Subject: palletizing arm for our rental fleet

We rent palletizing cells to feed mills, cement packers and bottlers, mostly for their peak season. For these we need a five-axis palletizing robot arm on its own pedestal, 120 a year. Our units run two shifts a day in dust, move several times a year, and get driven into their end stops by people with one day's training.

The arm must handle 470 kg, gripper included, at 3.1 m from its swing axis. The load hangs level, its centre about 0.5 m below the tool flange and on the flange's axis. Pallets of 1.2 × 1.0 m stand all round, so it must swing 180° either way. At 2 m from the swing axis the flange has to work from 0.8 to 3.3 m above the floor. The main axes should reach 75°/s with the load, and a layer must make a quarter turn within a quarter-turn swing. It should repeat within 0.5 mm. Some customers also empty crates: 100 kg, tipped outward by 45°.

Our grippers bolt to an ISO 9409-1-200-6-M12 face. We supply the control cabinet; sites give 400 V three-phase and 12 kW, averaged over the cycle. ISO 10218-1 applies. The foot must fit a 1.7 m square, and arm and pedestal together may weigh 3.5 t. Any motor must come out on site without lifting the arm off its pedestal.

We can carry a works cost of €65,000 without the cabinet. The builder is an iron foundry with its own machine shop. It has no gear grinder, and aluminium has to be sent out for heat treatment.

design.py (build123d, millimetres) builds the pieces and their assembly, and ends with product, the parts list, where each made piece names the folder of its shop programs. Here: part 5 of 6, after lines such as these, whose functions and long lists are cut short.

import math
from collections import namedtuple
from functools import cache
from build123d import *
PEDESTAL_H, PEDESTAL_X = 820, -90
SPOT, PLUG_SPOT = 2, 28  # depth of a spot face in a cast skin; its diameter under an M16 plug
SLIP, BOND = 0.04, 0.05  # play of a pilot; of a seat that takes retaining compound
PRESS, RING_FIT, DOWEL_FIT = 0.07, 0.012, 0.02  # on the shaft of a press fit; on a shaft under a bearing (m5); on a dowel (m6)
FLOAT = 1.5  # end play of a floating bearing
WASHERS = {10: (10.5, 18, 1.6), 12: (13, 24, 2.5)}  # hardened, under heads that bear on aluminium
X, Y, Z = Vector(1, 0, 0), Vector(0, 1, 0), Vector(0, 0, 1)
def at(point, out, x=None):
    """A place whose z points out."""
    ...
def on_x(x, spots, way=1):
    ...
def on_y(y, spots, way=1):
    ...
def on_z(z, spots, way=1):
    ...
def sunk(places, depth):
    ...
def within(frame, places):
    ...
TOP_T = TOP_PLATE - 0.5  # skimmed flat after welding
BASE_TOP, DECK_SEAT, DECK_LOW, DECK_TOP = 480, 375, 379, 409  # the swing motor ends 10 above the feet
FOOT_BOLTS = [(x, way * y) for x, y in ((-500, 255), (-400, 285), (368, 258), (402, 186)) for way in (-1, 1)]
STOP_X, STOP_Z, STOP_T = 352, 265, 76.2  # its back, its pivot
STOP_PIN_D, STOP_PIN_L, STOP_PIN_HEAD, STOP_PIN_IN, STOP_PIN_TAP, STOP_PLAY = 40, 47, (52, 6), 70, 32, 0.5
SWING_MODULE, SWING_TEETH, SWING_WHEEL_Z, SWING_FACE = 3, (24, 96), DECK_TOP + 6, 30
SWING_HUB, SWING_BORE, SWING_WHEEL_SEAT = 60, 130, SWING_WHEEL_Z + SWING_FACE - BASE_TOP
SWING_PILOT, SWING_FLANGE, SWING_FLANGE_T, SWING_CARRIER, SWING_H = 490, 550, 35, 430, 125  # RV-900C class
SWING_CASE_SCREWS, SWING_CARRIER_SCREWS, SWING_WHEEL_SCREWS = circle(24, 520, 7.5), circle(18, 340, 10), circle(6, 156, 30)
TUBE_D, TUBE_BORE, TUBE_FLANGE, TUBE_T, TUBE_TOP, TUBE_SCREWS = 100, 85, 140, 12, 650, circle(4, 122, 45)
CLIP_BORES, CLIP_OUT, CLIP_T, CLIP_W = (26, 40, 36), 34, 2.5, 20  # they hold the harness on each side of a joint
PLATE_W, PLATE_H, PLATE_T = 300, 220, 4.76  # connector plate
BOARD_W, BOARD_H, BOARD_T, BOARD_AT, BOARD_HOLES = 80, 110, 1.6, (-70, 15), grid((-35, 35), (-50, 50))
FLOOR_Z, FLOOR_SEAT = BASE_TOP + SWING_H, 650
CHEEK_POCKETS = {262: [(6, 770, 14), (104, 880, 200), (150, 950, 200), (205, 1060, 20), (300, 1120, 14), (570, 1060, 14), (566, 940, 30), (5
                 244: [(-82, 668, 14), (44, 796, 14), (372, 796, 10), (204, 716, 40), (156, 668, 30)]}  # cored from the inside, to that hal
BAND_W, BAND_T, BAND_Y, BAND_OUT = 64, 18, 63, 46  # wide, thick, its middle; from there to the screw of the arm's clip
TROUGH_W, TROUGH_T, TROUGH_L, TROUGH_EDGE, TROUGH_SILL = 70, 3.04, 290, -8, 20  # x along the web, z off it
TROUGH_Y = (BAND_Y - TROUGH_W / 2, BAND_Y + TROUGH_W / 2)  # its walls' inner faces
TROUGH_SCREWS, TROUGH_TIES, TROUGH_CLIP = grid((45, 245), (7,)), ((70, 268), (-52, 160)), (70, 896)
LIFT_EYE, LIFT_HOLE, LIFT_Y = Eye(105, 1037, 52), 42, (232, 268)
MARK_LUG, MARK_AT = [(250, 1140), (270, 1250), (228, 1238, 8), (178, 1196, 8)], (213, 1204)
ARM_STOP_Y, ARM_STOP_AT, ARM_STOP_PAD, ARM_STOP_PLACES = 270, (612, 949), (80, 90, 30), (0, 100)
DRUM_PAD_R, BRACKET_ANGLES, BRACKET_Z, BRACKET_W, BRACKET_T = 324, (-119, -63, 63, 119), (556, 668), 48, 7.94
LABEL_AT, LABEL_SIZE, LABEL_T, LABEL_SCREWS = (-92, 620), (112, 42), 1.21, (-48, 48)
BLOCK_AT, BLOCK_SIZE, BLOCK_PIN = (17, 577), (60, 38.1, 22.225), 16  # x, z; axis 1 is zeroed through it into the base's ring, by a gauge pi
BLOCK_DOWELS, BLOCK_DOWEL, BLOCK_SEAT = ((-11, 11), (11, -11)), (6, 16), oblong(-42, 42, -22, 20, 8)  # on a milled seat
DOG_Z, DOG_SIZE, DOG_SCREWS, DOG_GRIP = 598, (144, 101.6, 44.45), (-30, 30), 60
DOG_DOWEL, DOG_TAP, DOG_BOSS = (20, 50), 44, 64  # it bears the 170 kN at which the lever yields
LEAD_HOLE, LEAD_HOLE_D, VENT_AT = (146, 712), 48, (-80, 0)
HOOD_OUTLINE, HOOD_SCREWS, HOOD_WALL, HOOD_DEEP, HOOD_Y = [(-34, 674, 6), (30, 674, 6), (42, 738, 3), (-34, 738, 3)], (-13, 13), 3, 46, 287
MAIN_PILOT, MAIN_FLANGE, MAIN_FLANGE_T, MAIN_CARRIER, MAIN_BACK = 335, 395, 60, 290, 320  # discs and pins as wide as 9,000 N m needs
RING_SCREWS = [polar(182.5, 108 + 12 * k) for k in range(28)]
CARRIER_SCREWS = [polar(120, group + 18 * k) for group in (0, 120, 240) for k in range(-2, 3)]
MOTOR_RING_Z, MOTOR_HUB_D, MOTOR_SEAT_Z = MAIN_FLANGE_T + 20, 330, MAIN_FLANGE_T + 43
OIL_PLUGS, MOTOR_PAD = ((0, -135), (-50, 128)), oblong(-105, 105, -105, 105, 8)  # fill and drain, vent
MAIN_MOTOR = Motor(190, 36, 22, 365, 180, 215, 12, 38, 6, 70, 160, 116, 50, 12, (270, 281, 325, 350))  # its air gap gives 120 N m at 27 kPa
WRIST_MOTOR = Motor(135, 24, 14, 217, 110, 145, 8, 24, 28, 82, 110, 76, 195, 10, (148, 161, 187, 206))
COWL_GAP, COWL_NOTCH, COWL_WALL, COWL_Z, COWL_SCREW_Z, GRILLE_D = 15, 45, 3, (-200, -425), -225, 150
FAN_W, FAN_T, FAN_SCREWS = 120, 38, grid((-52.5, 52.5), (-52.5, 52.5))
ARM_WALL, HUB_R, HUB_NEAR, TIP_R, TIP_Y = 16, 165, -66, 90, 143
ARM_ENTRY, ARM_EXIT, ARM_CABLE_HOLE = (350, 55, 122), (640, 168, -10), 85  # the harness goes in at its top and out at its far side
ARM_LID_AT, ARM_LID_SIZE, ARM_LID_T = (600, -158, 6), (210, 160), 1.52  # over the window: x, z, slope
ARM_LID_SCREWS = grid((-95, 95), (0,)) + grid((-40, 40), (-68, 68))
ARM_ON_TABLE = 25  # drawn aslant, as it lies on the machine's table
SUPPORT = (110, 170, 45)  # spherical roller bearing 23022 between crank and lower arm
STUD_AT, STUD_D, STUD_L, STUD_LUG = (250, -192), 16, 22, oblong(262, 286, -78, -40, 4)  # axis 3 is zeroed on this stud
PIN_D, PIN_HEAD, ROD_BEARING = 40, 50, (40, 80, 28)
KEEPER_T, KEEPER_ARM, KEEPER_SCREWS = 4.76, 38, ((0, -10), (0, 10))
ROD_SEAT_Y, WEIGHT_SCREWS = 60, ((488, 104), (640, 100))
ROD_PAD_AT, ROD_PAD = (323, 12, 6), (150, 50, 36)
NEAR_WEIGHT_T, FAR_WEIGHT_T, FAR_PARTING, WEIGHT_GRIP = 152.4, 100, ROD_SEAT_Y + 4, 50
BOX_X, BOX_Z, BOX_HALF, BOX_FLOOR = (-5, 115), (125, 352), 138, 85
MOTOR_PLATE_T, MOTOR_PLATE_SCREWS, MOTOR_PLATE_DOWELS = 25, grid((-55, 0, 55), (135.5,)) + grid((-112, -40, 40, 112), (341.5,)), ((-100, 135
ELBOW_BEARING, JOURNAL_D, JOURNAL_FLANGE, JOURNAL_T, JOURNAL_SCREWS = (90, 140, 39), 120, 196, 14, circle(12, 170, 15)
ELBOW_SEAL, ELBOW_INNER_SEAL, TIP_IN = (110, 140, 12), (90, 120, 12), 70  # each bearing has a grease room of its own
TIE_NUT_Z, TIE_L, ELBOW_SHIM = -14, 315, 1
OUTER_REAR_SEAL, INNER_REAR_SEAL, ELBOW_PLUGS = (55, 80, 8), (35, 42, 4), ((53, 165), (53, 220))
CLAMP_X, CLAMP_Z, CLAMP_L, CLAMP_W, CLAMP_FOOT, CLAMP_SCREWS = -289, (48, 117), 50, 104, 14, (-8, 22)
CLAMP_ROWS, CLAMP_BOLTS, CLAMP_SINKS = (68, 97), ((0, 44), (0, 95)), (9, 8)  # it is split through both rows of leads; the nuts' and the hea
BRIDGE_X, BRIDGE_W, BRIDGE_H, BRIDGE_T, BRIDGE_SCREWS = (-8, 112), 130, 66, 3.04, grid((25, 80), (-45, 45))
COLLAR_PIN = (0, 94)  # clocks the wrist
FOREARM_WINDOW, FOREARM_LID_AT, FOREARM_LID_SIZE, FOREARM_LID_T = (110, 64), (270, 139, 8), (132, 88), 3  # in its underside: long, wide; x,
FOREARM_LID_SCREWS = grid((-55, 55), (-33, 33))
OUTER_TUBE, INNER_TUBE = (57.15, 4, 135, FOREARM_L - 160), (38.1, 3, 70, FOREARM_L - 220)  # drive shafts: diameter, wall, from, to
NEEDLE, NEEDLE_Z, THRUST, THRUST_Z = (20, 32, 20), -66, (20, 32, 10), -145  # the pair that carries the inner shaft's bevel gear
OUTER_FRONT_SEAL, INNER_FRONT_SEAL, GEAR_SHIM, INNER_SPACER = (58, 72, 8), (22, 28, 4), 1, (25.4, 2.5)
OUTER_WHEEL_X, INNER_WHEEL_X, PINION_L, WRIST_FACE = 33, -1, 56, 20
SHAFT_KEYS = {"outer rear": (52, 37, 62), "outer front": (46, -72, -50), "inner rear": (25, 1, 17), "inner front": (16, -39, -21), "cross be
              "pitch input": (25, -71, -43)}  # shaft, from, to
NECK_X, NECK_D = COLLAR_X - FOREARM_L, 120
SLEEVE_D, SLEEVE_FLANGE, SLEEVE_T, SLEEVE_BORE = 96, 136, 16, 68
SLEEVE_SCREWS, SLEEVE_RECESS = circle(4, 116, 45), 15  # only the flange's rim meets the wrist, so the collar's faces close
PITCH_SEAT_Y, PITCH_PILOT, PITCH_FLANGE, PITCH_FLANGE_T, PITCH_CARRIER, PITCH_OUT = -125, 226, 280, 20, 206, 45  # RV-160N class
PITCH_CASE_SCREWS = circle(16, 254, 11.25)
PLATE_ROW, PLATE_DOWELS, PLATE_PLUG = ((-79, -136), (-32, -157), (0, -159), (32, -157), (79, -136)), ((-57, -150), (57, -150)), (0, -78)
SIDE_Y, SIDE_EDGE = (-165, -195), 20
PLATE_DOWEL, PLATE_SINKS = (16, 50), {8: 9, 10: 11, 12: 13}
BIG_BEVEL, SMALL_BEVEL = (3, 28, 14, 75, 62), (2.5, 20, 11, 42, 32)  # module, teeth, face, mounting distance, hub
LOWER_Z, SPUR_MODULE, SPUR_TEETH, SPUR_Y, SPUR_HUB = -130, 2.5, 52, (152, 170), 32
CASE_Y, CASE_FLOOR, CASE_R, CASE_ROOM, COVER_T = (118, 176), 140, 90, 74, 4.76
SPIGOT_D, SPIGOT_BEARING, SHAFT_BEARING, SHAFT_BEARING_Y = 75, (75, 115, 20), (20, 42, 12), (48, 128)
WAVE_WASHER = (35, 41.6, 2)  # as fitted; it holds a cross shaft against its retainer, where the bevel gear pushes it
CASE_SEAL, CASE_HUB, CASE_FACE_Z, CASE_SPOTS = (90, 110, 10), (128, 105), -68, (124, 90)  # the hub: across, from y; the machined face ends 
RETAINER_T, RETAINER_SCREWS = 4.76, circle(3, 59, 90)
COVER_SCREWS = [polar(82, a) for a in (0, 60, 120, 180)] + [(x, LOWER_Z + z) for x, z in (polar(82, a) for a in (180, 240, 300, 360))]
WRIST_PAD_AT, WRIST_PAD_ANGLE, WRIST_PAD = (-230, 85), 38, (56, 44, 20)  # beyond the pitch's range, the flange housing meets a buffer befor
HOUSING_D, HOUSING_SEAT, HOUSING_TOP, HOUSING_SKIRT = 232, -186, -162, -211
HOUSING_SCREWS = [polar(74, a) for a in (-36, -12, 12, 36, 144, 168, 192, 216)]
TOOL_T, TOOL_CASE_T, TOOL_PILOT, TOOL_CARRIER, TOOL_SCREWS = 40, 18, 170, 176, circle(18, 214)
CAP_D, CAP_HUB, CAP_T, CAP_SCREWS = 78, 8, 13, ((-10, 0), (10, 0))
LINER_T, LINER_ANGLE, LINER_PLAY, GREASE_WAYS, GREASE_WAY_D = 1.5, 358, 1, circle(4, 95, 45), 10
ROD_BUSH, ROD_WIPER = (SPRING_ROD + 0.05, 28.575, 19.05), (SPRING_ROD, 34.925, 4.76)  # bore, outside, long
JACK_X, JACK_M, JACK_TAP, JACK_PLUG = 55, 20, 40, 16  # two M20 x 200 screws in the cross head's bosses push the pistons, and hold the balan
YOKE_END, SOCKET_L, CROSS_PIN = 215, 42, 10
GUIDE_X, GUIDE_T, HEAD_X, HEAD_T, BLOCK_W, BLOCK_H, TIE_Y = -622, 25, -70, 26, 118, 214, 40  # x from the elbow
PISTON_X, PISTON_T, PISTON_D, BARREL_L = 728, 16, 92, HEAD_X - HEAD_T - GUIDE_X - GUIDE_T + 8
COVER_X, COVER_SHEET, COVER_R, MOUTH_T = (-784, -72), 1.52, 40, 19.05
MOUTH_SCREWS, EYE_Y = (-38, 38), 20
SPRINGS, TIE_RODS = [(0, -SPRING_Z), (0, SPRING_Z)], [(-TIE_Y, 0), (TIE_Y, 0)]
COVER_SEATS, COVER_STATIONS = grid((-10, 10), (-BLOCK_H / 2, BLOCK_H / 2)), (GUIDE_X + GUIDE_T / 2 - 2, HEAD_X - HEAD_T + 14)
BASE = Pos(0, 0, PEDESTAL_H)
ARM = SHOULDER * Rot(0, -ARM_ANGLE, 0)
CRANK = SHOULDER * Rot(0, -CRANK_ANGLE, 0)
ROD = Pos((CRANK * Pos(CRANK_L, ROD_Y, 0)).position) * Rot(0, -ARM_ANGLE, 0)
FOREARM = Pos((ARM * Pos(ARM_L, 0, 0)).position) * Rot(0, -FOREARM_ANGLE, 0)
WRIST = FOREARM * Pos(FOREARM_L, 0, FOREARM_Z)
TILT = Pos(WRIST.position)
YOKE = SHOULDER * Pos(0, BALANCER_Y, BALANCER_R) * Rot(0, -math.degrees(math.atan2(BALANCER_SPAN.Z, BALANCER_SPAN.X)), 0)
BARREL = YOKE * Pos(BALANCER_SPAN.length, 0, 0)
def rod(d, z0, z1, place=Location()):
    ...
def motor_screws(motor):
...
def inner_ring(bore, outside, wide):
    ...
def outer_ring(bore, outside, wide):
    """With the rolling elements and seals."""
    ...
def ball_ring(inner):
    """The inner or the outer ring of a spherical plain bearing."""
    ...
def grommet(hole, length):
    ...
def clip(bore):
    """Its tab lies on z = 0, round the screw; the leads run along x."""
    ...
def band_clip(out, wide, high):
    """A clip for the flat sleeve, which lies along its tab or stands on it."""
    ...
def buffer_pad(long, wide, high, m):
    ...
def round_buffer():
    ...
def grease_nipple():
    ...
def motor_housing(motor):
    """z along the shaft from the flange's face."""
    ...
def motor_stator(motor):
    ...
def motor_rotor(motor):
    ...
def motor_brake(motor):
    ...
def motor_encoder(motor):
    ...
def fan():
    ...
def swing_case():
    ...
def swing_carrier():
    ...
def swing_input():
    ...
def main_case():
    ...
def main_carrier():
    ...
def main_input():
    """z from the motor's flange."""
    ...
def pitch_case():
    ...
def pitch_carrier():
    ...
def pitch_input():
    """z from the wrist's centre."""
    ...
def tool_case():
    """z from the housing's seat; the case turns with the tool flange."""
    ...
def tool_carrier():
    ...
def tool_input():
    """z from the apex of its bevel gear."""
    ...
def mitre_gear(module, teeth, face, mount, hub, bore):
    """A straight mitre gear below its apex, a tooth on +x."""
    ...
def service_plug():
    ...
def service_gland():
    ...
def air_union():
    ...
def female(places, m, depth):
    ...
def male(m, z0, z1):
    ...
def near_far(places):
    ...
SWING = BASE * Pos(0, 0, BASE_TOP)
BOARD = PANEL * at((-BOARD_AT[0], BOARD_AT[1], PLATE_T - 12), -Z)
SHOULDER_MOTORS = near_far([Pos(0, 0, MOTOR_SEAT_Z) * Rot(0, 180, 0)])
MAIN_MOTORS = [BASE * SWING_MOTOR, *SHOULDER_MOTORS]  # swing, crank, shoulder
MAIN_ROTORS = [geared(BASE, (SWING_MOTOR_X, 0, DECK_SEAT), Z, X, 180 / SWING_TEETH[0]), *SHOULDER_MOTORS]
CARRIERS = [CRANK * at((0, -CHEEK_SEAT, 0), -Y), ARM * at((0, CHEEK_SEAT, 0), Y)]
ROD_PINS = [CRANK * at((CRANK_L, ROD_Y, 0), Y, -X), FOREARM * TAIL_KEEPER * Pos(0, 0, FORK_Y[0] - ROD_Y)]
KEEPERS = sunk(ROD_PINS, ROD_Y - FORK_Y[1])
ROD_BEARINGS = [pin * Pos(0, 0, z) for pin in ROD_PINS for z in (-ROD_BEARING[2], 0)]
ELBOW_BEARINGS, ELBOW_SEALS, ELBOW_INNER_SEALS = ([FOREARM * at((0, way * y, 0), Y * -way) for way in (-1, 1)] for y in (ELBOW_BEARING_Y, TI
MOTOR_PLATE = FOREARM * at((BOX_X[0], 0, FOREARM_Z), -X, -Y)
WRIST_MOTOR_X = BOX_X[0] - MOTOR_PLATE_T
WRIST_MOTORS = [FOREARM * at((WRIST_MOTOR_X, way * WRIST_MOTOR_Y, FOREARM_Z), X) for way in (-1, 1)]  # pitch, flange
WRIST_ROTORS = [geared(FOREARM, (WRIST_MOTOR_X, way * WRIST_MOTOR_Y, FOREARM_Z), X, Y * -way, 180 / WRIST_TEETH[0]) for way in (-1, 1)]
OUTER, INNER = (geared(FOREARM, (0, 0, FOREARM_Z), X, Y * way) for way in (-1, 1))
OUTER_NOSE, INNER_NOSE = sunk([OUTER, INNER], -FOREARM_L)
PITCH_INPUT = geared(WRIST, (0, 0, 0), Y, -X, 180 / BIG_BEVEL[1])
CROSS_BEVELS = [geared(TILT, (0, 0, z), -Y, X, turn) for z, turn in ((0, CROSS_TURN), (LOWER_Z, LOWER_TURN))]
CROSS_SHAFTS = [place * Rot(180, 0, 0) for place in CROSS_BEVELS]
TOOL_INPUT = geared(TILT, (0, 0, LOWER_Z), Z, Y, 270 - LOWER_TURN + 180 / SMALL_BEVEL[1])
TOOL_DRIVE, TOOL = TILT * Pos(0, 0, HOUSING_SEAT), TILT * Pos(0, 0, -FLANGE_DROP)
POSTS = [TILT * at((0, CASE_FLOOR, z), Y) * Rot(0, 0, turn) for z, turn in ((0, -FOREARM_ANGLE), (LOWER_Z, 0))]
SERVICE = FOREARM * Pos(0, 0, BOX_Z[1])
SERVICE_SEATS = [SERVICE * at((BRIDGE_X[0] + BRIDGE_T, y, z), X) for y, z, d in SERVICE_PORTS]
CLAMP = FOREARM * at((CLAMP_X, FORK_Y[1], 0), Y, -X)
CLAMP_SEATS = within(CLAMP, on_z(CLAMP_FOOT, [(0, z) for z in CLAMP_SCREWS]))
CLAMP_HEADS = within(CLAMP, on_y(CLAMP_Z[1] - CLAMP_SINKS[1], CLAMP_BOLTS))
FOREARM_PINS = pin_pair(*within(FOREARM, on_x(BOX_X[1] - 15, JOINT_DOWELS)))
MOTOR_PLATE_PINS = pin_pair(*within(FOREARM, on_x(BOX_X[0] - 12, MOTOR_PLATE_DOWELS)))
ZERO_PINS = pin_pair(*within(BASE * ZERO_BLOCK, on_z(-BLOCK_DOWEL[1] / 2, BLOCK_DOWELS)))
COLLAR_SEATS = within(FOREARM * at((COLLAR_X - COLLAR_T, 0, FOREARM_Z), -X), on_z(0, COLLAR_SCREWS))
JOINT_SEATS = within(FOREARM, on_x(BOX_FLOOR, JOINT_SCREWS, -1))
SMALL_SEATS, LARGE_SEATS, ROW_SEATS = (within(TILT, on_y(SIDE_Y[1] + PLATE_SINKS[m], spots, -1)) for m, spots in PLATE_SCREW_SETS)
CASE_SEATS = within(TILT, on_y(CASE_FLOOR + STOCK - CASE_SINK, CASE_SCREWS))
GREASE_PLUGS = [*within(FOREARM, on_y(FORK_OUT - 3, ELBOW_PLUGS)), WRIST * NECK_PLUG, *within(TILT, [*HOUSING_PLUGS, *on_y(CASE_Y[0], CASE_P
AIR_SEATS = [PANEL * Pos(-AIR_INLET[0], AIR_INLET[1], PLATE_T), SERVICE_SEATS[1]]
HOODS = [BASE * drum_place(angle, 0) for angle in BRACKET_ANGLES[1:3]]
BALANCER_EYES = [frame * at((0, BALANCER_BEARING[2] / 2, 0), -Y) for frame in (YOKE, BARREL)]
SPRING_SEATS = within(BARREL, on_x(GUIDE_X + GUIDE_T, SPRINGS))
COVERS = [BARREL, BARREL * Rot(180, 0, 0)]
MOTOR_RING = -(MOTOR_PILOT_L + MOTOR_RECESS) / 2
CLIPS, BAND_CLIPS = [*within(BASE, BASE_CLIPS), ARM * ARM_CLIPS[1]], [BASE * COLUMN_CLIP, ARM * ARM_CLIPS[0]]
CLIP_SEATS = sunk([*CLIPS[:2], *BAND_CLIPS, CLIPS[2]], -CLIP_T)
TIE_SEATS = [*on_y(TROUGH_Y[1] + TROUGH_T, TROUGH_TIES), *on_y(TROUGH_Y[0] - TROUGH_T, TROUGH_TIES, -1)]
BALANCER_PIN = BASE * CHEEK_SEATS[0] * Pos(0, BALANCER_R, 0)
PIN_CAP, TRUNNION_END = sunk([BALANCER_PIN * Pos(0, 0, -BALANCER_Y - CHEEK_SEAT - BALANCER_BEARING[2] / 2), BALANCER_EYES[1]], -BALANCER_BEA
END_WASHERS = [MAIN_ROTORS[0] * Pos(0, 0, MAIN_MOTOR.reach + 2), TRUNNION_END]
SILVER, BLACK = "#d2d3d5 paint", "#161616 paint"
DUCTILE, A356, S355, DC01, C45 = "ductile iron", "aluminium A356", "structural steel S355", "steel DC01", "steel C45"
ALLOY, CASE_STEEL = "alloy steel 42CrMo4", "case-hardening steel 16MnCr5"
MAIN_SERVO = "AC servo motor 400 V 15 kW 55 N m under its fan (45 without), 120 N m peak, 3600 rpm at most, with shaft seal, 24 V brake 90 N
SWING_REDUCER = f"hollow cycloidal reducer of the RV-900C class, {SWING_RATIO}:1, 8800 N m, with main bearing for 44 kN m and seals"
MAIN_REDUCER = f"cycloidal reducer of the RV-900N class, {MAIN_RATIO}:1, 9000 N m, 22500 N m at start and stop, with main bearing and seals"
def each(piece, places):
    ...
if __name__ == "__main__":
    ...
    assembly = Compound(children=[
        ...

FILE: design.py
        *each(ring(3, 4.2, 12), within(BOARD, on_z(-12, BOARD_HOLES))),  # Board standoff
        BOARD * make_signal_board(),  # Signal board-1
        *each(cap_screw(3, 8), within(BOARD, on_z(BOARD_T, BOARD_HOLES))),  # Board screw
        BASE * BASE_PLUG * plug(16, 12, 22, 4),  # Base oil plug-1
        BASE * STOP_PIVOT * make_stop_pin(),  # Stop pin-1
        BASE * STOP_PIVOT * Pos(0, 0, STOP_PIN_L + STOP_PIN_HEAD[1]) * cap_screw(12, 150),  # Stop screw-1
        BASE * STOP_LEANS[1] * at((STOP_X, STOP_T / 2, 0), -Y) * make_stop_lever(),  # Stop lever-1
        *each(round_buffer(), within(BASE, STOP_BUFFERS)),  # Stop buffer
        *each(sunk_screw(8, 60), within(BASE, ANVIL_SEATS)),  # Stop buffer screw
        BASE * Pos(0, 0, DECK_SEAT) * make_cable_tube(),  # Cable tube-1
        BASE * Pos(0, 0, DECK_SEAT + 17.1) * o_ring(95, 3),  # Tube O-ring-1
        *each(grommet(TUBE_BORE, 20), within(BASE, [at((0, 0, DECK_SEAT - TUBE_T), -Z), Pos(0, 0, TUBE_TOP)])),  # Tube bush
        CLIPS[0] * clip(CLIP_BORES[0]),  # Small harness clip-1
        CLIPS[1] * clip(CLIP_BORES[1]),  # Large harness clip-1
        CLIPS[2] * clip(CLIP_BORES[2]),  # Harness clip-1
        BAND_CLIPS[0] * band_clip(CLIP_OUT, BAND_T, BAND_W),  # Upright flat clip-1
        BAND_CLIPS[1] * band_clip(BAND_OUT, BAND_W, BAND_T),  # Flat clip-1
        *each(button_screw(8, 16), CLIP_SEATS),  # Clip screw
        *each(cap_screw(6, 20), within(BASE, on_z(DECK_SEAT - TUBE_T, TUBE_SCREWS, -1))),  # Tube screw
        SWING * swing_case(),  # Swing reducer case-1
        SWING * swing_carrier(),  # Swing reducer carrier-1
        SWING * swing_input(),  # Swing reducer input-1
        SWING * Pos(0, 0, -12) * o_ring(SWING_PILOT - 6, 4),  # Swing O-ring-1
        *each(cap_screw(12, 55), within(SWING, on_z(SWING_FLANGE_T, SWING_CASE_SCREWS))),  # Swing case screw
        BASE * Pos(0, 0, SWING_WHEEL_Z) * make_swing_wheel(),  # Swing wheel-1
        *each(cap_screw(8, 35), within(BASE, on_z(SWING_WHEEL_Z + 9, SWING_WHEEL_SCREWS, -1))),  # Swing wheel screw
        *each(motor_housing(MAIN_MOTOR), MAIN_MOTORS),  # Main motor housing
        *each(motor_stator(MAIN_MOTOR), MAIN_MOTORS),  # Main motor stator
        *each(motor_brake(MAIN_MOTOR), MAIN_MOTORS),  # Main motor brake
        *each(motor_encoder(MAIN_MOTOR), MAIN_MOTORS),  # Main motor encoder
        *each(motor_rotor(MAIN_MOTOR), MAIN_ROTORS),  # Main motor rotor
        *each(o_ring(174, 3), sunk(MAIN_MOTORS, MOTOR_RING)),  # Main motor O-ring
        *each(cap_screw(12, 40), [motor * screw for motor in MAIN_MOTORS for screw in on_z(-MAIN_MOTOR.flange, motor_screws(MAIN_MOTOR), -1)]),  # Main motor screw
        MAIN_ROTORS[0] * Pos(0, 0, SWING_WHEEL_Z - DECK_SEAT) * make_swing_pinion(),  # Swing pinion-1
        *each(make_end_washer(), END_WASHERS),  # End washer
        *each(cap_screw(12, 25), sunk(END_WASHERS, -6)),  # End screw with thread lock
        BASE * make_column(),  # Column-1

        BASE * Pos(0, 0, FLOOR_Z) * ring(TUBE_D - SLIP, TUBE_D + 20, 12),  # Tube seal-1
        BASE * Pos(*VENT_AT, 654 - SPOT) * plug(16, 12, 22, 4),  # Vent plug-1
        *each(grommet(LEAD_HOLE_D, 32), [BASE * at((LEAD_HOLE[0], way * min(CHEEK_POCKETS), LEAD_HOLE[1]), Y * -way) for way in (-1, 1)]),  # Cheek grommet
        *each(cap_screw(16, 70), within(BASE, on_z(FLOOR_SEAT, SWING_CARRIER_SCREWS))),  # Swing carrier screw
        BASE * DOG * make_stop_dog(),  # Stop dog-1
        BASE * DOG * Pos(0, 0, -DOG_DOWEL[1] / 2) * dowel(DOG_DOWEL[0] + DOWEL_FIT, DOG_DOWEL[1]),  # Dog dowel-1
        *each(cap_screw(20, 100), within(BASE * DOG, sunk(DOG_SEATS, -DOG_GRIP))),  # Dog screw
        ZERO_PINS[0] * dowel(*BLOCK_DOWEL),  # Zero block dowel-1
        ZERO_PINS[1] * diamond_pin(*BLOCK_DOWEL, 7, 16),  # Zero block diamond pin-1
        BASE * ZERO_BLOCK * make_zero_block(),  # Zero block-1
        *each(cap_screw(6, 25), sunk(pad_screws(BASE * ZERO_BLOCK, BLOCK_SIZE), 7 - BLOCK_SIZE[2])),  # Zero block screw
        BASE * at((MARK_AT[0], -LIFT_Y[1], MARK_AT[1]), -Y) * plug(16, 14, 32, 6),  # Zero plug-1
        *each(plug(16, 14, 32, 6), within(BASE, SIGHT_SEATS)),  # Sight plug
        BASE * drum_place(*LABEL_AT) * make_name_plate(),  # Name plate-1
        *each(button_screw(4, 8), within(BASE * drum_place(*LABEL_AT), on_z(LABEL_T, [(u, 0) for u in LABEL_SCREWS]))),  # Name plate screw
        *each(make_lead_bracket(), [BASE * drum_place(angle, 0) for angle in BRACKET_ANGLES]),  # Lead bracket
        *each(button_screw(8, 20), within(BASE, sunk(BRACKET_SEATS, -BRACKET_T))),  # Bracket screw
        HOODS[0] * make_near_hood(),  # Near hood-1
        HOODS[1] * make_far_hood(),  # Far hood-1
        *each(button_screw(5, 12), [hood * Pos(u, BRACKET_Z[1] - 12, BRACKET_T + 5) for hood in HOODS for u in HOOD_SCREWS]),  # Hood screw
        BASE * TROUGH * make_far_trough_side(),  # Far trough side-1
        BASE * TROUGH * make_near_trough_side(),  # Near trough side-1
        *each(hexagon(10, 0, TROUGH_W) - rod(6, 0, TROUGH_W), within(BASE * TROUGH, on_y(TROUGH_Y[0], TROUGH_TIES))),  # Trough standoff
        *each(button_screw(6, 12), within(BASE * TROUGH, TIE_SEATS)),  # Trough standoff screw
        *each(button_screw(8, 20), within(BASE, sunk(TROUGH_TAPS, -2 * TROUGH_T))),  # Trough screw
        BAND_CLIPS[0] * at((0, 0, -TROUGH_T), -Z) * nut(8, 13, 6.8),  # Clip nut-1
        *each(buffer_pad(*ARM_STOP_PAD, 8), within(BASE, ARM_STOPS)),  # Arm buffer
        *each(cap_screw(8, 20), within(BASE, sunk(ARM_STOP_SCREWS, -8))),  # Arm buffer screw
        *each(main_case(), within(BASE, CHEEK_SEATS)),  # Main reducer case
        *each(main_carrier(), CARRIERS),  # Main reducer carrier
        *each(main_input(), SHOULDER_MOTORS),  # Main reducer input
        *each(o_ring(329, 4), near_far([Pos(0, 0, -14)])),  # Cheek O-ring
        *each(o_ring(314, 4), near_far([Pos(0, 0, MAIN_FLANGE_T + 5)])),  # Flange O-ring
        *each(cap_screw(16, 130), [screw for carrier in CARRIERS for screw in within(carrier, on_z(0, CARRIER_SCREWS))]),  # Carrier screw
        *each(make_motor_flange(), within(BASE, CHEEK_SEATS)),  # Motor flange
        *each(cap_screw(12, 100), near_far(on_z(MOTOR_RING_Z, RING_SCREWS))),  # Ring screw
        *each(plug(16, 12, 22, 4), near_far(on_z(MOTOR_SEAT_Z, OIL_PLUGS))),  # Flange oil plug
        *each(standoff(), [place for motor in SHOULDER_MOTORS for place in within(motor, COWL_SEATS)]),  # Cowl standoff
        *each(make_motor_cowl(), SHOULDER_MOTORS),  # Motor cowl
        *each(fan(), sunk(SHOULDER_MOTORS, -COWL_Z[1] - COWL_WALL)),  # Motor fan
        *each(button_screw(4, 12), [screw for motor in SHOULDER_MOTORS for screw in within(motor, on_z(COWL_Z[1], FAN_SCREWS, -1))]),  # Fan screw
        *each(button_screw(5, 12), [screw for motor in SHOULDER_MOTORS for screw in within(motor, sunk(COWL_SEATS, -COWL_GAP - COWL_WALL - 0.12))]),  # Cowl screw
        BALANCER_PIN * make_balancer_pin(),  # Balancer pin-1
        PIN_CAP * make_pin_cap(),  # Pin cap-1
        *each(button_screw(8, 25), within(PIN_CAP, on_z(CAP_T, CAP_SCREWS))),  # Cap screw with thread lock
        ARM * Rot(0, ARM_ON_TABLE, 0) * make_lower_arm(),  # Lower arm-1
        *each(grommet(ARM_CABLE_HOLE, 20), within(ARM, ARM_GROMMETS)),  # Arm grommet
        ARM * ARM_LID * make_arm_lid(),  # Arm lid-1
        *each(button_screw(6, 10), within(ARM * ARM_LID, on_z(ARM_LID_T, ARM_LID_SCREWS))),  # Arm lid screw
        *each(grease_nipple(), [*within(ARM, NIPPLES), *within(BARREL, HEAD_NIPPLES)]),  # Grease nipple
        ARM * LEDGE * buffer_pad(*LEDGE_PAD, 8),  # Crank buffer-1
        *each(cap_screw(8, 20), [screw for place in [ARM * LEDGE] for screw in sunk(pad_screws(place, LEDGE_PAD), -8)]),  # Crank buffer screw
        CRANK * make_crank(),  # Crank-1
        CRANK * ZERO_STUD * make_zero_stud(),  # Zero stud-1
        CRANK * ZERO_STUD * Pos(0, 0, STUD_L) * cap_screw(6, 30),  # Zero stud screw-1
        ARM * at((0, HUB_NEAR, 0), Y) * inner_ring(*SUPPORT),  # Support bearing inner ring-1
        ARM * at((0, HUB_NEAR, 0), Y) * outer_ring(*SUPPORT),  # Support bearing outer ring-1
        ROD * make_rod(),  # Rod-1
        ROD * ROD_PAD_PLACE * buffer_pad(*ROD_PAD, 8),  # Rod buffer-1
        *each(cap_screw(8, 20), [screw for place in [ROD * ROD_PAD_PLACE] for screw in sunk(pad_screws(place, ROD_PAD), -8)]),  # Rod buffer screw
        ROD * make_near_weight(),  # Near weight-1
        ROD * make_far_weight(),  # Far weight-1
        *each(cap_screw(16, 200), within(ROD, on_y(ROD_SEAT_Y + WEIGHT_GRIP, WEIGHT_SCREWS))),  # Weight screw
        *each(inner_ring(*ROD_BEARING), ROD_BEARINGS),  # Rod bearing inner ring
        *each(outer_ring(*ROD_BEARING), ROD_BEARINGS),  # Rod bearing outer ring
        *each(make_rod_pin(), ROD_PINS),  # Rod pin
        *each(make_pin_sleeve(), ROD_PINS),  # Pin sleeve
        *each(make_pin_keeper(), KEEPERS),  # Pin keeper
        *each(button_screw(8, 16), [screw for keeper in KEEPERS for screw in within(keeper, on_z(KEEPER_T, [*KEEPER_SCREWS, (KEEPER_ARM, 0)]))]),  # Keeper screw with thread lock
        FOREARM * make_elbow_housing(),  # Elbow housing-1
        *each(plug(10, 10, 15, 4), GREASE_PLUGS),  # Grease plug
        FOREARM * ELBOW_STOP * buffer_pad(*ELBOW_PAD, 6),  # Elbow buffer-1
        *each(cap_screw(6, 16), [screw for place in [FOREARM * ELBOW_STOP] for screw in sunk(pad_screws(place, ELBOW_PAD), -6)]),  # Elbow buffer screw
        *each(inner_ring(*ELBOW_BEARING), ELBOW_BEARINGS),  # Elbow bearing inner ring
        *each(outer_ring(*ELBOW_BEARING), ELBOW_BEARINGS),  # Elbow bearing outer ring
        *each(ring(ELBOW_BEARING[0] + 0.1, ELBOW_SEAL[0], ELBOW_SHIM), sunk(ELBOW_BEARINGS, ELBOW_SHIM)),  # Elbow shim
        *each(ring(*ELBOW_SEAL), ELBOW_SEALS),  # Elbow seal
        *each(ring(*ELBOW_INNER_SEAL), ELBOW_INNER_SEALS),  # Elbow inner seal
        FOREARM * at((0, 0, 0), Y) * make_elbow_spacer(),  # Elbow spacer-1
        FOREARM * JOURNALS[0] * make_near_journal(),  # Near journal-1
        FOREARM * JOURNALS[1] * make_far_journal(),  # Far journal-1
        *each(cap_screw(10, 35), [screw for journal in JOURNALS for screw in within(FOREARM * journal, on_z(JOURNAL_T, JOURNAL_SCREWS))]),  # Journal screw
        FOREARM * JOURNALS[1] * Pos(0, 0, JOURNAL_T + 1) * stud(24, TIE_L),  # Elbow tie rod-1
        FOREARM * JOURNALS[1] * Pos(0, 0, TIE_NUT_Z) * ring(25, 44, 4),  # Tie washer-1
        FOREARM * JOURNALS[1] * Pos(0, 0, TIE_NUT_Z + 4) * nut(24, 36, 21.5),  # Tie nut-1
        FOREARM * JOURNALS[1] * Pos(0, 0, JOURNAL_T) * make_elbow_cap(),  # Elbow cap-1
        FOREARM * make_forearm(),  # Forearm-1
        FOREARM * FOREARM_LID * make_forearm_lid(),  # Forearm lid-1
        *each(button_screw(5, 12), within(FOREARM * FOREARM_LID, on_z(FOREARM_LID_T, FOREARM_LID_SCREWS))),  # Forearm lid screw
        FOREARM_PINS[0] * dowel(12, 30),  # Forearm dowel-1
        FOREARM_PINS[1] * diamond_pin(12, 30, 14, 30),  # Forearm diamond pin-1
        *each(cap_screw(16, 65), JOINT_SEATS),  # Forearm screw
        MOTOR_PLATE * make_motor_plate(),  # Motor plate-1
        MOTOR_PLATE_PINS[0] * dowel(8, 24),  # Motor plate dowel-1
        MOTOR_PLATE_PINS[1] * diamond_pin(8, 24, 0, 13),  # Motor plate diamond pin-1
        *each(cap_screw(8, 40), within(FOREARM, on_x(WRIST_MOTOR_X, MOTOR_PLATE_SCREWS, -1))),  # Motor plate screw
        *each(motor_housing(WRIST_MOTOR), WRIST_MOTORS),  # Wrist motor housing
        *each(motor_stator(WRIST_MOTOR), WRIST_MOTORS),  # Wrist motor stator
        *each(motor_brake(WRIST_MOTOR), WRIST_MOTORS),  # Wrist motor brake
        *each(motor_encoder(WRIST_MOTOR), WRIST_MOTORS),  # Wrist motor encoder
        *each(motor_rotor(WRIST_MOTOR), WRIST_ROTORS),  # Wrist motor rotor
        *each(o_ring(104, 3), sunk(WRIST_MOTORS, MOTOR_RING)),  # Wrist motor O-ring
        *each(cap_screw(8, 25), [motor * screw for motor in WRIST_MOTORS for screw in on_z(-WRIST_MOTOR.flange, motor_screws(WRIST_MOTOR), -1)]),  # Wrist motor screw
        *each(make_wrist_pinion(), [WRIST_ROTORS[0] * Pos(0, 0, WRIST_MOTOR.collar + PINION_L - WRIST_FACE - 2), WRIST_ROTORS[1] * at((0, 0, WRIST_MOTOR.collar + WRIST_FACE + 2), -Z)]),  # Wrist pinion
        *each(ring(10.5, 28, 4), sunk(WRIST_ROTORS, -WRIST_MOTOR.collar - PINION_L)),  # Pinion washer
        *each(cap_screw(10, 25), sunk(WRIST_ROTORS, -WRIST_MOTOR.collar - PINION_L - 4)),  # Pinion screw with thread lock
        OUTER * Pos(0, 0, OUTER_TUBE[2]) * make_outer_tube(),  # Outer tube-1
        OUTER * make_outer_rear_end(),  # Outer rear end-1
        OUTER_NOSE * make_outer_front_end(),  # Outer front end-1
        OUTER * at((0, 0, OUTER_WHEEL_X + WRIST_FACE), -Z) * make_outer_wheel(),  # Outer wheel-1
        OUTER * key(*SHAFT_KEYS["outer rear"]),  # Outer wheel key-1
        OUTER_NOSE * key(*SHAFT_KEYS["outer front"]),  # Outer bevel key-1
        OUTER_NOSE * mitre_gear(*BIG_BEVEL, 46),  # Outer bevel gear-1
        OUTER * Pos(0, 0, BOX_X[1] - 18 - FLOAT) * inner_ring(55, 90, 18),  # Outer rear bearing inner ring-1
        OUTER * Pos(0, 0, BOX_X[1] - 18 - FLOAT) * outer_ring(55, 90, 18),  # Outer rear bearing outer ring-1
        OUTER_NOSE * Pos(0, 0, -BIG_BEVEL[3] - 16) * inner_ring(50, 80, 16),  # Outer front bearing inner ring-1
        OUTER_NOSE * Pos(0, 0, -BIG_BEVEL[3] - 16) * outer_ring(50, 80, 16),  # Outer front bearing outer ring-1
        OUTER_NOSE * Pos(0, 0, -BIG_BEVEL[3] - 16 - GEAR_SHIM) * ring(63, 80, GEAR_SHIM),  # Outer bevel shim-1
        OUTER_NOSE * at((0, 0, -BIG_BEVEL[3] - 17 - GEAR_SHIM), -Z) * ring(*OUTER_FRONT_SEAL),  # Outer front seal-1
        OUTER * Pos(0, 0, BOX_FLOOR) * ring(*OUTER_REAR_SEAL),  # Outer rear seal-1
        OUTER * Pos(0, 0, OUTER_WHEEL_X) * ring(*INNER_REAR_SEAL),  # Inner rear seal-1
        OUTER_NOSE * at((0, 0, THRUST_Z - 2), -Z) * ring(*INNER_FRONT_SEAL),  # Inner front seal-1
        INNER * Pos(0, 0, INNER_TUBE[2]) * make_inner_tube(),  # Inner tube-1
        INNER * make_inner_rear_end(),  # Inner rear end-1
        INNER_NOSE * make_inner_front_end(),  # Inner front end-1
        INNER * Pos(0, 0, INNER_WHEEL_X) * make_inner_wheel(),  # Inner wheel-1
        INNER * key(*SHAFT_KEYS["inner rear"]),  # Inner wheel key-1
        INNER_NOSE * key(*SHAFT_KEYS["inner front"]),  # Inner bevel key-1
        INNER * Pos(0, 0, BOX_X[0] - SHAFT_BEARING[2]) * inner_ring(*SHAFT_BEARING),  # Inner rear bearing inner ring-1
        INNER * Pos(0, 0, BOX_X[0] - SHAFT_BEARING[2]) * outer_ring(*SHAFT_BEARING),  # Inner rear bearing outer ring-1
        INNER_NOSE * Pos(0, 0, NEEDLE_Z) * inner_ring(*NEEDLE),  # Inner front bearing inner ring-1
        INNER_NOSE * Pos(0, 0, NEEDLE_Z) * outer_ring(*NEEDLE),  # Inner front bearing outer ring-1
        INNER_NOSE * Pos(0, 0, THRUST_Z) * inner_ring(*THRUST),  # Inner thrust bearing inner ring-1
        INNER_NOSE * Pos(0, 0, THRUST_Z) * outer_ring(*THRUST),  # Inner thrust bearing outer ring-1
        INNER_NOSE * make_inner_spacer(),  # Inner spacer-1
        INNER_NOSE * Pos(0, 0, -SMALL_BEVEL[3] - 4) * ring(20.1, 28, 4),  # Bevel shim-1
        *each(mitre_gear(*SMALL_BEVEL, 16), [INNER_NOSE, *CROSS_BEVELS, TOOL_INPUT]),  # Small bevel gear
        *each(ring(16.1, 22, GEAR_SHIM), sunk([*CROSS_BEVELS, TOOL_INPUT], SMALL_BEVEL[3] + GEAR_SHIM)),  # Small bevel shim
        CLAMP * make_harness_clamp(),  # Harness clamp-1
        CLAMP * make_clamp_bar(),  # Clamp bar-1
        CLAMP * make_clamp_cap(),  # Clamp cap-1
        *each(nut(5, 8, 4.7), within(CLAMP, on_y(CLAMP_Z[0] + CLAMP_SINKS[0], CLAMP_BOLTS, -1))),  # Clamp nut
        *each(ring(5.3, 10, 1), CLAMP_HEADS),  # Clamp cap washer
        *each(cap_screw(5, 60), sunk(CLAMP_HEADS, -1)),  # Clamp cap screw
        *each(ring(8.4, 24, 2), CLAMP_SEATS),  # Clamp washer
        *each(cap_screw(8, 30), sunk(CLAMP_SEATS, -2)),  # Clamp screw with thread lock
        SERVICE * make_service_bracket(),  # Service bracket-1
        *each(button_screw(6, 12), within(SERVICE, on_z(BRIDGE_T, BRIDGE_SCREWS))),  # Service screw
        SERVICE_SEATS[0] * service_plug(),  # Service plug-1
        SERVICE_SEATS[0] * at((0, 0, -BRIDGE_T), -Z) * nut(24, 36, 12),  # Service nut-1
        SERVICE_SEATS[0] * service_gland(),  # Service gland-1
        *each(air_union(), AIR_SEATS),  # Air union
        *each(nut(12, 18, 10.8), [place * at((0, 0, -t), -Z) for place, t in zip(AIR_SEATS, (PLATE_T, BRIDGE_T))]),  # Air nut
        WRIST * at((0, 0, 0), X) * make_pinion_sleeve(),  # Pinion sleeve-1
        *each(cap_screw(6, 30), within(WRIST * at((NECK_X + SLEEVE_T / 2, 0, 0), X), on_z(0, SLEEVE_SCREWS))),  # Sleeve screw
        WRIST * at((NECK_X - 15, *COLLAR_PIN), X, Z) * diamond_pin(10, 30, 14, 30),  # Collar pin-1
        WRIST * make_wrist_body(),  # Wrist body-1
        *each(ring(*WASHERS[12]), COLLAR_SEATS),  # Collar washer
        *each(cap_screw(12, 55), sunk(COLLAR_SEATS, -WASHERS[12][2])),  # Collar screw
        *each(buffer_pad(*WRIST_PAD, 5), within(WRIST, WRIST_PADS)),  # Wrist buffer
        *each(cap_screw(5, 12), [screw for place in within(WRIST, WRIST_PADS) for screw in sunk(pad_screws(place, WRIST_PAD), -5)]),  # Wrist buffer screw
        WRIST * PITCH_SEAT * pitch_case(),  # Pitch reducer case-1
        TILT * PITCH_SEAT * pitch_carrier(),  # Pitch reducer carrier-1
        PITCH_INPUT * pitch_input(),  # Pitch reducer input-1
        WRIST * PITCH_SEAT * Pos(0, 0, -12) * o_ring(220, 4),  # Pitch O-ring-1
        *each(cap_screw(10, 25), within(WRIST * PITCH_SEAT, on_z(PITCH_FLANGE_T - 10, PITCH_CASE_SCREWS))),  # Pitch case screw
        PITCH_INPUT * mitre_gear(*BIG_BEVEL, 25),  # Pitch bevel gear-1
        PITCH_INPUT * Pos(0, 0, -BIG_BEVEL[3] - GEAR_SHIM) * ring(25.1, 35, GEAR_SHIM),  # Pitch bevel shim-1
        PITCH_INPUT * key(*SHAFT_KEYS["pitch input"]),  # Pitch bevel key-1
        TOOL_INPUT * key(*SHAFT_KEYS["inner front"]),  # Flange bevel key-1
        TILT * make_side_plate(),  # Side plate-1
        *each(cap_screw(8, 35), SMALL_SEATS),  # Small carrier screw
        *each(cap_screw(10, 35), LARGE_SEATS),  # Large carrier screw
        *each(cap_screw(12, 40), ROW_SEATS),  # Side plate screw
        *each(dowel(PLATE_DOWEL[0] + DOWEL_FIT, PLATE_DOWEL[1]), within(TILT, on_y(SIDE_Y[0] + PLATE_DOWEL[1] / 2 - 2, PLATE_DOWELS, -1))),  # Side plate dowel
        TILT * at((PLATE_PLUG[0], SIDE_Y[1] + 5, PLATE_PLUG[1]), -Y) * plug(10, 10, 15, 4),  # Wrist oil plug-1
        TILT * make_flange_housing(),  # Flange housing-1
        TILT * make_gear_case(),  # Gear case-1
        TILT * at((0, CASE_HUB[1] + 2, 0), Y) * ring(*CASE_SEAL),  # Gear case seal-1
        *each(ring(*WASHERS[10]), CASE_SEATS),  # Gear case washer
        *each(cap_screw(10, 35), sunk(CASE_SEATS, -WASHERS[10][2])),  # Gear case screw
        POSTS[0] * Pos(0, 0, -SPIGOT_BEARING[2]) * inner_ring(*SPIGOT_BEARING),  # Pitch bearing inner ring-1
        POSTS[0] * Pos(0, 0, -SPIGOT_BEARING[2]) * outer_ring(*SPIGOT_BEARING),  # Pitch bearing outer ring-1
        *each(make_cross_shaft(), CROSS_SHAFTS),  # Cross shaft
        *each(inner_ring(*SHAFT_BEARING), [shaft * Pos(0, 0, y) for shaft in CROSS_SHAFTS for y in SHAFT_BEARING_Y]),  # Cross bearing inner ring
        *each(outer_ring(*SHAFT_BEARING), [shaft * Pos(0, 0, y) for shaft in CROSS_SHAFTS for y in SHAFT_BEARING_Y]),  # Cross bearing outer ring
        *each(ring(*WAVE_WASHER), sunk(CROSS_SHAFTS, WAVE_WASHER[2] - SHAFT_BEARING_Y[0])),  # Wave washer
        *each(key(*SHAFT_KEYS["cross bevel"]), CROSS_SHAFTS),  # Cross bevel key
        *each(key(*SHAFT_KEYS["cross spur"]), CROSS_SHAFTS),  # Cross spur key
        *each(make_bearing_retainer(), POSTS),  # Bearing retainer
        *each(cap_screw(5, 12), [screw for post in POSTS for screw in within(post, on_z(RETAINER_T, RETAINER_SCREWS))]),  # Retainer screw
        *each(make_wrist_spur(), sunk(CROSS_SHAFTS, -SPUR_Y[0])),  # Wrist spur
        TILT * at((0, CASE_Y[1] + COVER_T, 0), -Y) * make_gear_cover(),  # Gear cover-1
        *each(cap_screw(5, 12), within(TILT, on_y(CASE_Y[1] + COVER_T, COVER_SCREWS))),  # Gear cover screw
        TOOL_DRIVE * tool_carrier(),  # Flange reducer carrier-1
        TOOL_DRIVE * tool_case(),  # Flange reducer case-1
        TOOL_INPUT * tool_input(),  # Flange reducer input-1
        *each(cap_screw(12, 40), within(TILT, on_z(HOUSING_TOP, HOUSING_SCREWS))),  # Housing screw
        TOOL * make_tool_flange(),  # Tool flange-1
        *each(cap_screw(8, 30), within(TOOL, on_z(TOOL_T + TOOL_CASE_T, TOOL_SCREWS))),  # Tool flange screw
        YOKE * make_yoke(),  # Yoke-1
        *each(make_spring_rod(), within(YOKE, on_x(0, SPRINGS))),  # Spring rod

        *each(dowel(CROSS_PIN, 40), within(YOKE, on_y(-20, [(YOKE_END - 20, z) for y, z in SPRINGS]))),  # Cross pin
        *each(make_piston(), within(YOKE, on_x(PISTON_X, SPRINGS))),  # Piston
        *each(make_spring_mandrel(), within(YOKE, on_x(PISTON_X, SPRINGS, -1))),  # Spring mandrel
        *each(cap_screw(16, 45), within(YOKE, on_x(PISTON_X + PISTON_T, SPRINGS))),  # Piston screw with thread lock
        BARREL * at((GUIDE_X, 0, 0), X) * make_guide_block(),  # Guide block-1
        *each(ring(*ROD_BUSH), sunk(SPRING_SEATS, ROD_BUSH[2])),  # Rod bush
        *each(ring(*ROD_WIPER), sunk(SPRING_SEATS, GUIDE_T)),  # Rod wiper
        *each(make_outer_spring(), SPRING_SEATS),  # Outer spring
        *each(make_inner_spring(), SPRING_SEATS),  # Inner spring
        *each(make_spring_tube(), sunk(SPRING_SEATS, 4)),  # Spring tube
        *each(make_spring_liner(), sunk(SPRING_SEATS, 4 - LINER_PLAY / 2)),  # Spring liner
        BARREL * make_cross_head(),  # Cross head-1
        *each(stud(JACK_M, JACK_PLUG) - hexagon(JACK_M / 2, -JACK_PLUG / 2, 0), within(BARREL, on_x(JACK_X, SPRINGS))),  # Jack plug
        *each(stud(12, 560), within(BARREL, on_x(HEAD_X - HEAD_T + 15, TIE_RODS))),  # Barrel tie rod
        *each(nut(12, 18, 10.8), within(BARREL, on_x(GUIDE_X, TIE_RODS, -1))),  # Barrel nut
        *each(ball_ring(True), BALANCER_EYES),  # Balancer bearing inner ring
        *each(ball_ring(False), BALANCER_EYES),  # Balancer bearing outer ring
        BARREL * at((COVER_X[0], 0, 0), X) * make_cover_mouth(),  # Cover mouth-1
        *each(make_balancer_cover(), COVERS),  # Balancer cover
        *each(button_screw(5, 10), [cover * at((x, -10, way * (BLOCK_H / 2 + COVER_SHEET)), Z * way) for cover in COVERS for x in COVER_STATIONS for way in (-1, 1)]),  # Cover screw
        *each(button_screw(5, 12), [screw for cover in COVERS for screw in within(cover, on_y(-BLOCK_W / 2 - COVER_SHEET, [(COVER_X[0] + MOUTH_T / 2, z) for z in MOUTH_SCREWS], -1))]),  # Mouth screw
    ])

    product = {
        "name": "Palletizing robot arm, five axes, 470 kg",
        "yearly": 120,
        "pieces": {
            "Floor ring": {"folder": "floor_ring", "material": S355, "finish": BLACK},
            "Pedestal rib": {"folder": "pedestal_rib", "material": S355, "finish": BLACK},
            "Pedestal shell": {"folder": "pedestal_shell", "material": S355, "finish": BLACK},
            "Hatch shell": {"folder": "hatch_shell", "material": S355, "finish": BLACK},
            "Pedestal door": {"folder": "pedestal_door", "material": DC01, "finish": BLACK},
            "Door screw": {"bought": "ISO7380 M8x12", "finish": "blackened steel"},
            "Pedestal top": {"folder": "pedestal_top", "material": S355, "finish": BLACK, "threads": female(on_z(TOP_T, [(x - PEDESTAL_X, y) for x, y in FOOT_BOLTS]), 24, TOP_T)},
            "Foot dowel": {"bought": "ISO2338 20x40", "finish": "steel"},
            "Foot diamond pin": {"bought": "diamond dowel pin 20 x 40, hardened and ground", "finish": "steel"},
            "Base": {"folder": "base", "material": DUCTILE, "finish": SILVER},
            "Foot washer": {"bought": "ISO7089 M24", "finish": "zinc steel"},
            "Foot bolt": {"bought": "ISO4017 M24x90", "finish": "blackened steel"},
            "Connector plate": {"folder": "connector_plate", "material": S355, "finish": SILVER},
            "Plate screw": {"bought": "ISO7380 M6x12", "finish": "blackened steel"},
            "Signal socket": {"bought": "bulkhead socket Han 24 B, 108 poles 10 A", "finish": "dark grey paint", "grams": 450},
            "Power socket": {"bought": "bulkhead socket Han 24 B, modular, 18 poles 40 A 690 V and 24 poles 10 A", "finish": "dark grey paint", "grams": 520},
            "Socket screw": {"bought": "ISO4762 M4x10", "finish": "zinc steel"},
            "Earth stud": {"bought": "ISO4762 M8x20", "finish": "zinc steel"},
            "Earth nut": {"bought": "ISO4032 M8", "finish": "zinc steel"},
            "Board standoff": {"bought": "STANDOFF M3x12", "finish": "steel"},
            "Signal board": {"folder": "signal_board", "material": "FR4", "finish": "green plastic"},
            "Board screw": {"bought": "ISO4762 M3x8", "finish": "zinc steel"},
            "Base oil plug": {"bought": "screw plug M16 with sealing ring", "finish": "zinc steel", "grams": 25, "threads": male(16, 0, -12)},
            "Stop pin": {"folder": "stop_pin", "material": ALLOY, "finish": "zinc steel"},
            "Stop screw": {"bought": "ISO4762 M12x150", "finish": "zinc steel"},
            "Stop lever": {"folder": "stop_lever", "material": S355, "finish": SILVER},
            "Stop buffer": {"bought": "polyurethane rubber buffer 30 x 20, 92 Shore A, with M8 female thread", "finish": "black rubber", "grams": 32, "threads": female(on_z(0, [(0, 0)], -1), 8, 12)},
            "Stop buffer screw": {"bought": "ISO10642 M8x60", "finish": "zinc steel"},
            "Cable tube": {"folder": "cable_tube", "material": C45, "finish": "steel"},
            "Tube O-ring": {"bought": "ORING 95x3", "finish": "black rubber", "material": "rubber NBR"},
            "Tube bush": {"bought": "edge grommet for a bore of 85", "finish": "black rubber", "grams": 25, "material": "rubber NBR"},
            "Small harness clip": {"bought": "rubber-lined clip DIN 3016, 26 x 20", "finish": "zinc steel", "grams": 25},
            "Large harness clip": {"bought": "rubber-lined clip DIN 3016, 40 x 20", "finish": "zinc steel", "grams": 35},
            "Harness clip": {"bought": "rubber-lined clip DIN 3016, 36 x 20", "finish": "zinc steel", "grams": 32},
            "Upright flat clip": {"bought": "rubber-lined clip for a flat cable 64 x 18 on edge, 20 wide", "finish": "zinc steel", "grams": 45},
            "Flat clip": {"bought": "rubber-lined clip for a flat cable 64 x 18, 20 wide", "finish": "zinc steel", "grams": 42},
            "Clip screw": {"bought": "ISO7380 M8x16", "finish": "blackened steel"},
            "Tube screw": {"bought": "ISO4762 M6x20", "finish": "zinc steel"},
            "Swing reducer case": {"bought": SWING_REDUCER, "finish": "steel", "grams": 57000},
            "Swing reducer carrier": {"bought": SWING_REDUCER, "finish": "steel", "grams": 135000, "threads": female(on_z(SWING_H, SWING_CARRIER_SCREWS), 16, 32)},
            "Swing reducer input": {"bought": SWING_REDUCER, "finish": "steel", "grams": 6000, "threads": female(on_z(SWING_WHEEL_SEAT, SWING_WHEEL_SCREWS, -1), 8, 18)},
            "Swing O-ring": {"bought": "ORING 484x4", "finish": "black rubber", "material": "rubber NBR"},
            "Swing case screw": {"bought": "ISO4762 M12x55", "finish": "zinc steel"},
            "Swing wheel": {"folder": "swing_wheel", "material": CASE_STEEL, "finish": "steel"},
            "Swing wheel screw": {"bought": "ISO4762 M8x35", "finish": "zinc steel"},
            "Main motor housing": {"bought": MAIN_SERVO, "finish": BLACK, "grams": 11000, "threads": female(COWL_SEATS, 5, 12)},
            "Main motor stator": {"bought": MAIN_SERVO, "finish": "copper", "grams": 16700},
            "Main motor brake": {"bought": MAIN_SERVO, "finish": "steel", "grams": 4500},
            "Main motor encoder": {"bought": MAIN_SERVO, "finish": "aluminium", "grams": 300},
            "Main motor rotor": {"bought": MAIN_SERVO, "finish": "steel", "grams": 16000, "threads": female(on_z(MAIN_MOTOR.reach, [(0, 0)]), 12, 26)},
            "Main motor O-ring": {"bought": "ORING 174x3", "finish": "black rubber", "material": "rubber NBR"},
            "Main motor screw": {"bought": "ISO4762 M12x40", "finish": "zinc steel"},
            "Swing pinion": {"folder": "swing_pinion", "material": CASE_STEEL, "finish": "steel"},
            "End washer": {"folder": "end_washer", "material": C45, "finish": "zinc steel"},
            "End screw with thread lock": {"bought": "ISO4762 M12x25", "finish": "zinc steel"},
            "Column": {"folder": "column", "material": DUCTILE, "finish": SILVER},
            "Tube seal": {"bought": "shaft seal DIN 3760 AS 100x120x12", "finish": "black rubber", "grams": 70, "material": "rubber FKM"},
            "Vent plug": {"bought": "screw plug M16 with sealing ring", "finish": "zinc steel", "grams": 25, "threads": male(16, 0, -12)},
            "Cheek grommet": {"bought": "edge grommet for a bore of 48", "finish": "black rubber", "grams": 20, "material": "rubber NBR"},
            "Swing carrier screw": {"bought": "ISO4762 M16x70", "finish": "zinc steel"},
            "Stop dog": {"folder": "stop_dog", "material": C45, "finish": "blackened steel"},
            "Dog dowel": {"bought": "hardened dowel pin ISO 8734 20 x 50", "finish": "steel"},
            "Dog screw": {"bought": "ISO4762 M20x100", "finish": "zinc steel"},
            "Zero block dowel": {"bought": "ISO2338 6x16", "finish": "steel"},
            "Zero block diamond pin": {"bought": "diamond dowel pin 6 x 16, hardened and ground", "finish": "steel"},
            "Zero block": {"folder": "zero_block", "material": C45, "finish": "blackened steel"},
            "Zero block screw": {"bought": "ISO4762 M6x25", "finish": "blackened steel"},
            "Zero plug": {"bought": "protective screw plug M16", "finish": "black plastic", "grams": 8, "material": "PA6", "threads": male(16, 0, -14)},
            "Sight plug": {"bought": "protective screw plug M16", "finish": "black plastic", "grams": 8, "material": "PA6", "threads": male(16, 0, -14)},
            "Name plate": {"folder": "name_plate", "material": "stainless steel 304", "finish": "stainless steel"},
            "Name plate screw": {"bought": "ISO7380 M4x8", "finish": "blackened steel"},
            "Lead bracket": {"folder": "lead_bracket", "material": S355, "finish": SILVER},
            "Bracket screw": {"bought": "ISO7380 M8x20", "finish": "blackened steel"},
            "Near hood": {"folder": "near_hood", "material": "PA12", "finish": "black plastic"},
            "Far hood": {"folder": "far_hood", "material": "PA12", "finish": "black plastic"},
            "Hood screw": {"bought": "ISO7380 M5x12", "finish": "blackened steel"},
            "Far trough side": {"folder": "far_trough_side", "material": DC01, "finish": SILVER},
            "Near trough side": {"folder": "near_trough_side", "material": DC01, "finish": SILVER},
            "Trough standoff": {"bought": "hexagon standoff M6 x 70, female-female", "finish": "zinc steel", "grams": 35, "threads": female(on_z(TROUGH_W, [(0, 0)]), 6, TROUGH_W)},
            "Trough standoff screw": {"bought": "ISO7380 M6x12", "finish": "blackened steel"},
            "Trough screw": {"bought": "ISO7380 M8x20", "finish": "blackened steel"},
            "Clip nut": {"bought": "ISO4032 M8", "finish": "zinc steel"},
            "Arm buffer": {"bought": "buffer block 80x90x30, polyurethane rubber on a steel plate", "finish": "black rubber", "grams": 480},
            "Arm buffer screw": {"bought": "ISO4762 M8x20", "finish": "zinc steel"},
            "Main reducer case": {"bought": MAIN_REDUCER, "finish": "steel", "grams": 51000},
            "Main reducer carrier": {"bought": MAIN_REDUCER, "finish": "steel", "grams": 78000},
            "Main reducer input": {"bought": MAIN_REDUCER, "finish": "steel", "grams": 2600},
            "Cheek O-ring": {"bought": "ORING 329x4", "finish": "black rubber", "material": "rubber NBR"},
            "Flange O-ring": {"bought": "ORING 314x4", "finish": "black rubber", "material": "rubber NBR"},
            "Carrier screw": {"bought": "ISO4762 M16x130", "finish": "zinc steel"},
            "Motor flange": {"folder": "motor_flange", "material": DUCTILE, "finish": SILVER},
            "Ring screw": {"bought": "ISO4762 M12x100", "finish": "zinc steel"},
            "Flange oil plug": {"bought": "screw plug M16 with sealing ring", "finish": "zinc steel", "grams": 25, "threads": male(16, 0, -12)},
            "Cowl standoff": {"bought": "hexagon standoff M5 x 15, male-female", "finish": "zinc steel", "grams": 6, "threads": male(5, 0, -8) + female(on_z(COWL_GAP, [(0, 0)]), 5, 10)},
            "Motor cowl": {"folder": "motor_cowl", "material": "ABS", "finish": "black plastic"},
            "Motor fan": {"bought": "axial fan 120x120x38 24 V 12 W", "finish": "black plastic", "grams": 320, "threads": female(on_z(0, FAN_SCREWS, -1), 4, 16)},
            "Fan screw": {"bought": "ISO7380 M4x12", "finish": "blackened steel"},
            "Cowl screw": {"bought": "ISO7380 M5x12", "finish": "blackened steel"},
            "Balancer pin": {"folder": "balancer_pin", "material": ALLOY, "finish": "steel"},
            "Pin cap": {"folder": "pin_cap", "material": C45, "finish": "zinc steel"},
            "Cap screw with thread lock": {"bought": "ISO7380 M8x25", "finish": "zinc steel"},
            "Lower arm": {"folder": "lower_arm", "material": DUCTILE, "finish": SILVER},
            "Arm grommet": {"bought": "edge grommet for a bore of 85", "finish": "black rubber", "grams": 25, "material": "rubber NBR"},
            "Arm lid": {"folder": "arm_lid", "material": DC01, "finish": SILVER},
            "Arm lid screw": {"bought": "ISO7380 M6x10", "finish": "zinc steel"},
            "Grease nipple": {"bought": "grease nipple DIN 71412 A M6", "finish": "zinc steel", "grams": 3, "threads": male(6, 0, -6)},
            "Crank buffer": {"bought": "buffer block 90x60x60, polyurethane rubber on a steel plate", "finish": "black rubber", "grams": 648},
            "Crank buffer screw": {"bought": "ISO4762 M8x20", "finish": "zinc steel"},
            "Crank": {"folder": "crank", "material": DUCTILE, "finish": SILVER},
            "Zero stud": {"folder": "zero_stud", "material": C45, "finish": "blackened steel"},
            "Zero stud screw": {"bought": "ISO4762 M6x30", "finish": "blackened steel"},
            "Support bearing inner ring": {"bought": "sealed spherical roller bearing 23022-2RS 110x170x45", "finish": "steel", "grams": 1300},
            "Support bearing outer ring": {"bought": "sealed spherical roller bearing 23022-2RS 110x170x45", "finish": "steel", "grams": 2500},
            "Rod": {"folder": "rod", "material": DUCTILE, "finish": SILVER},
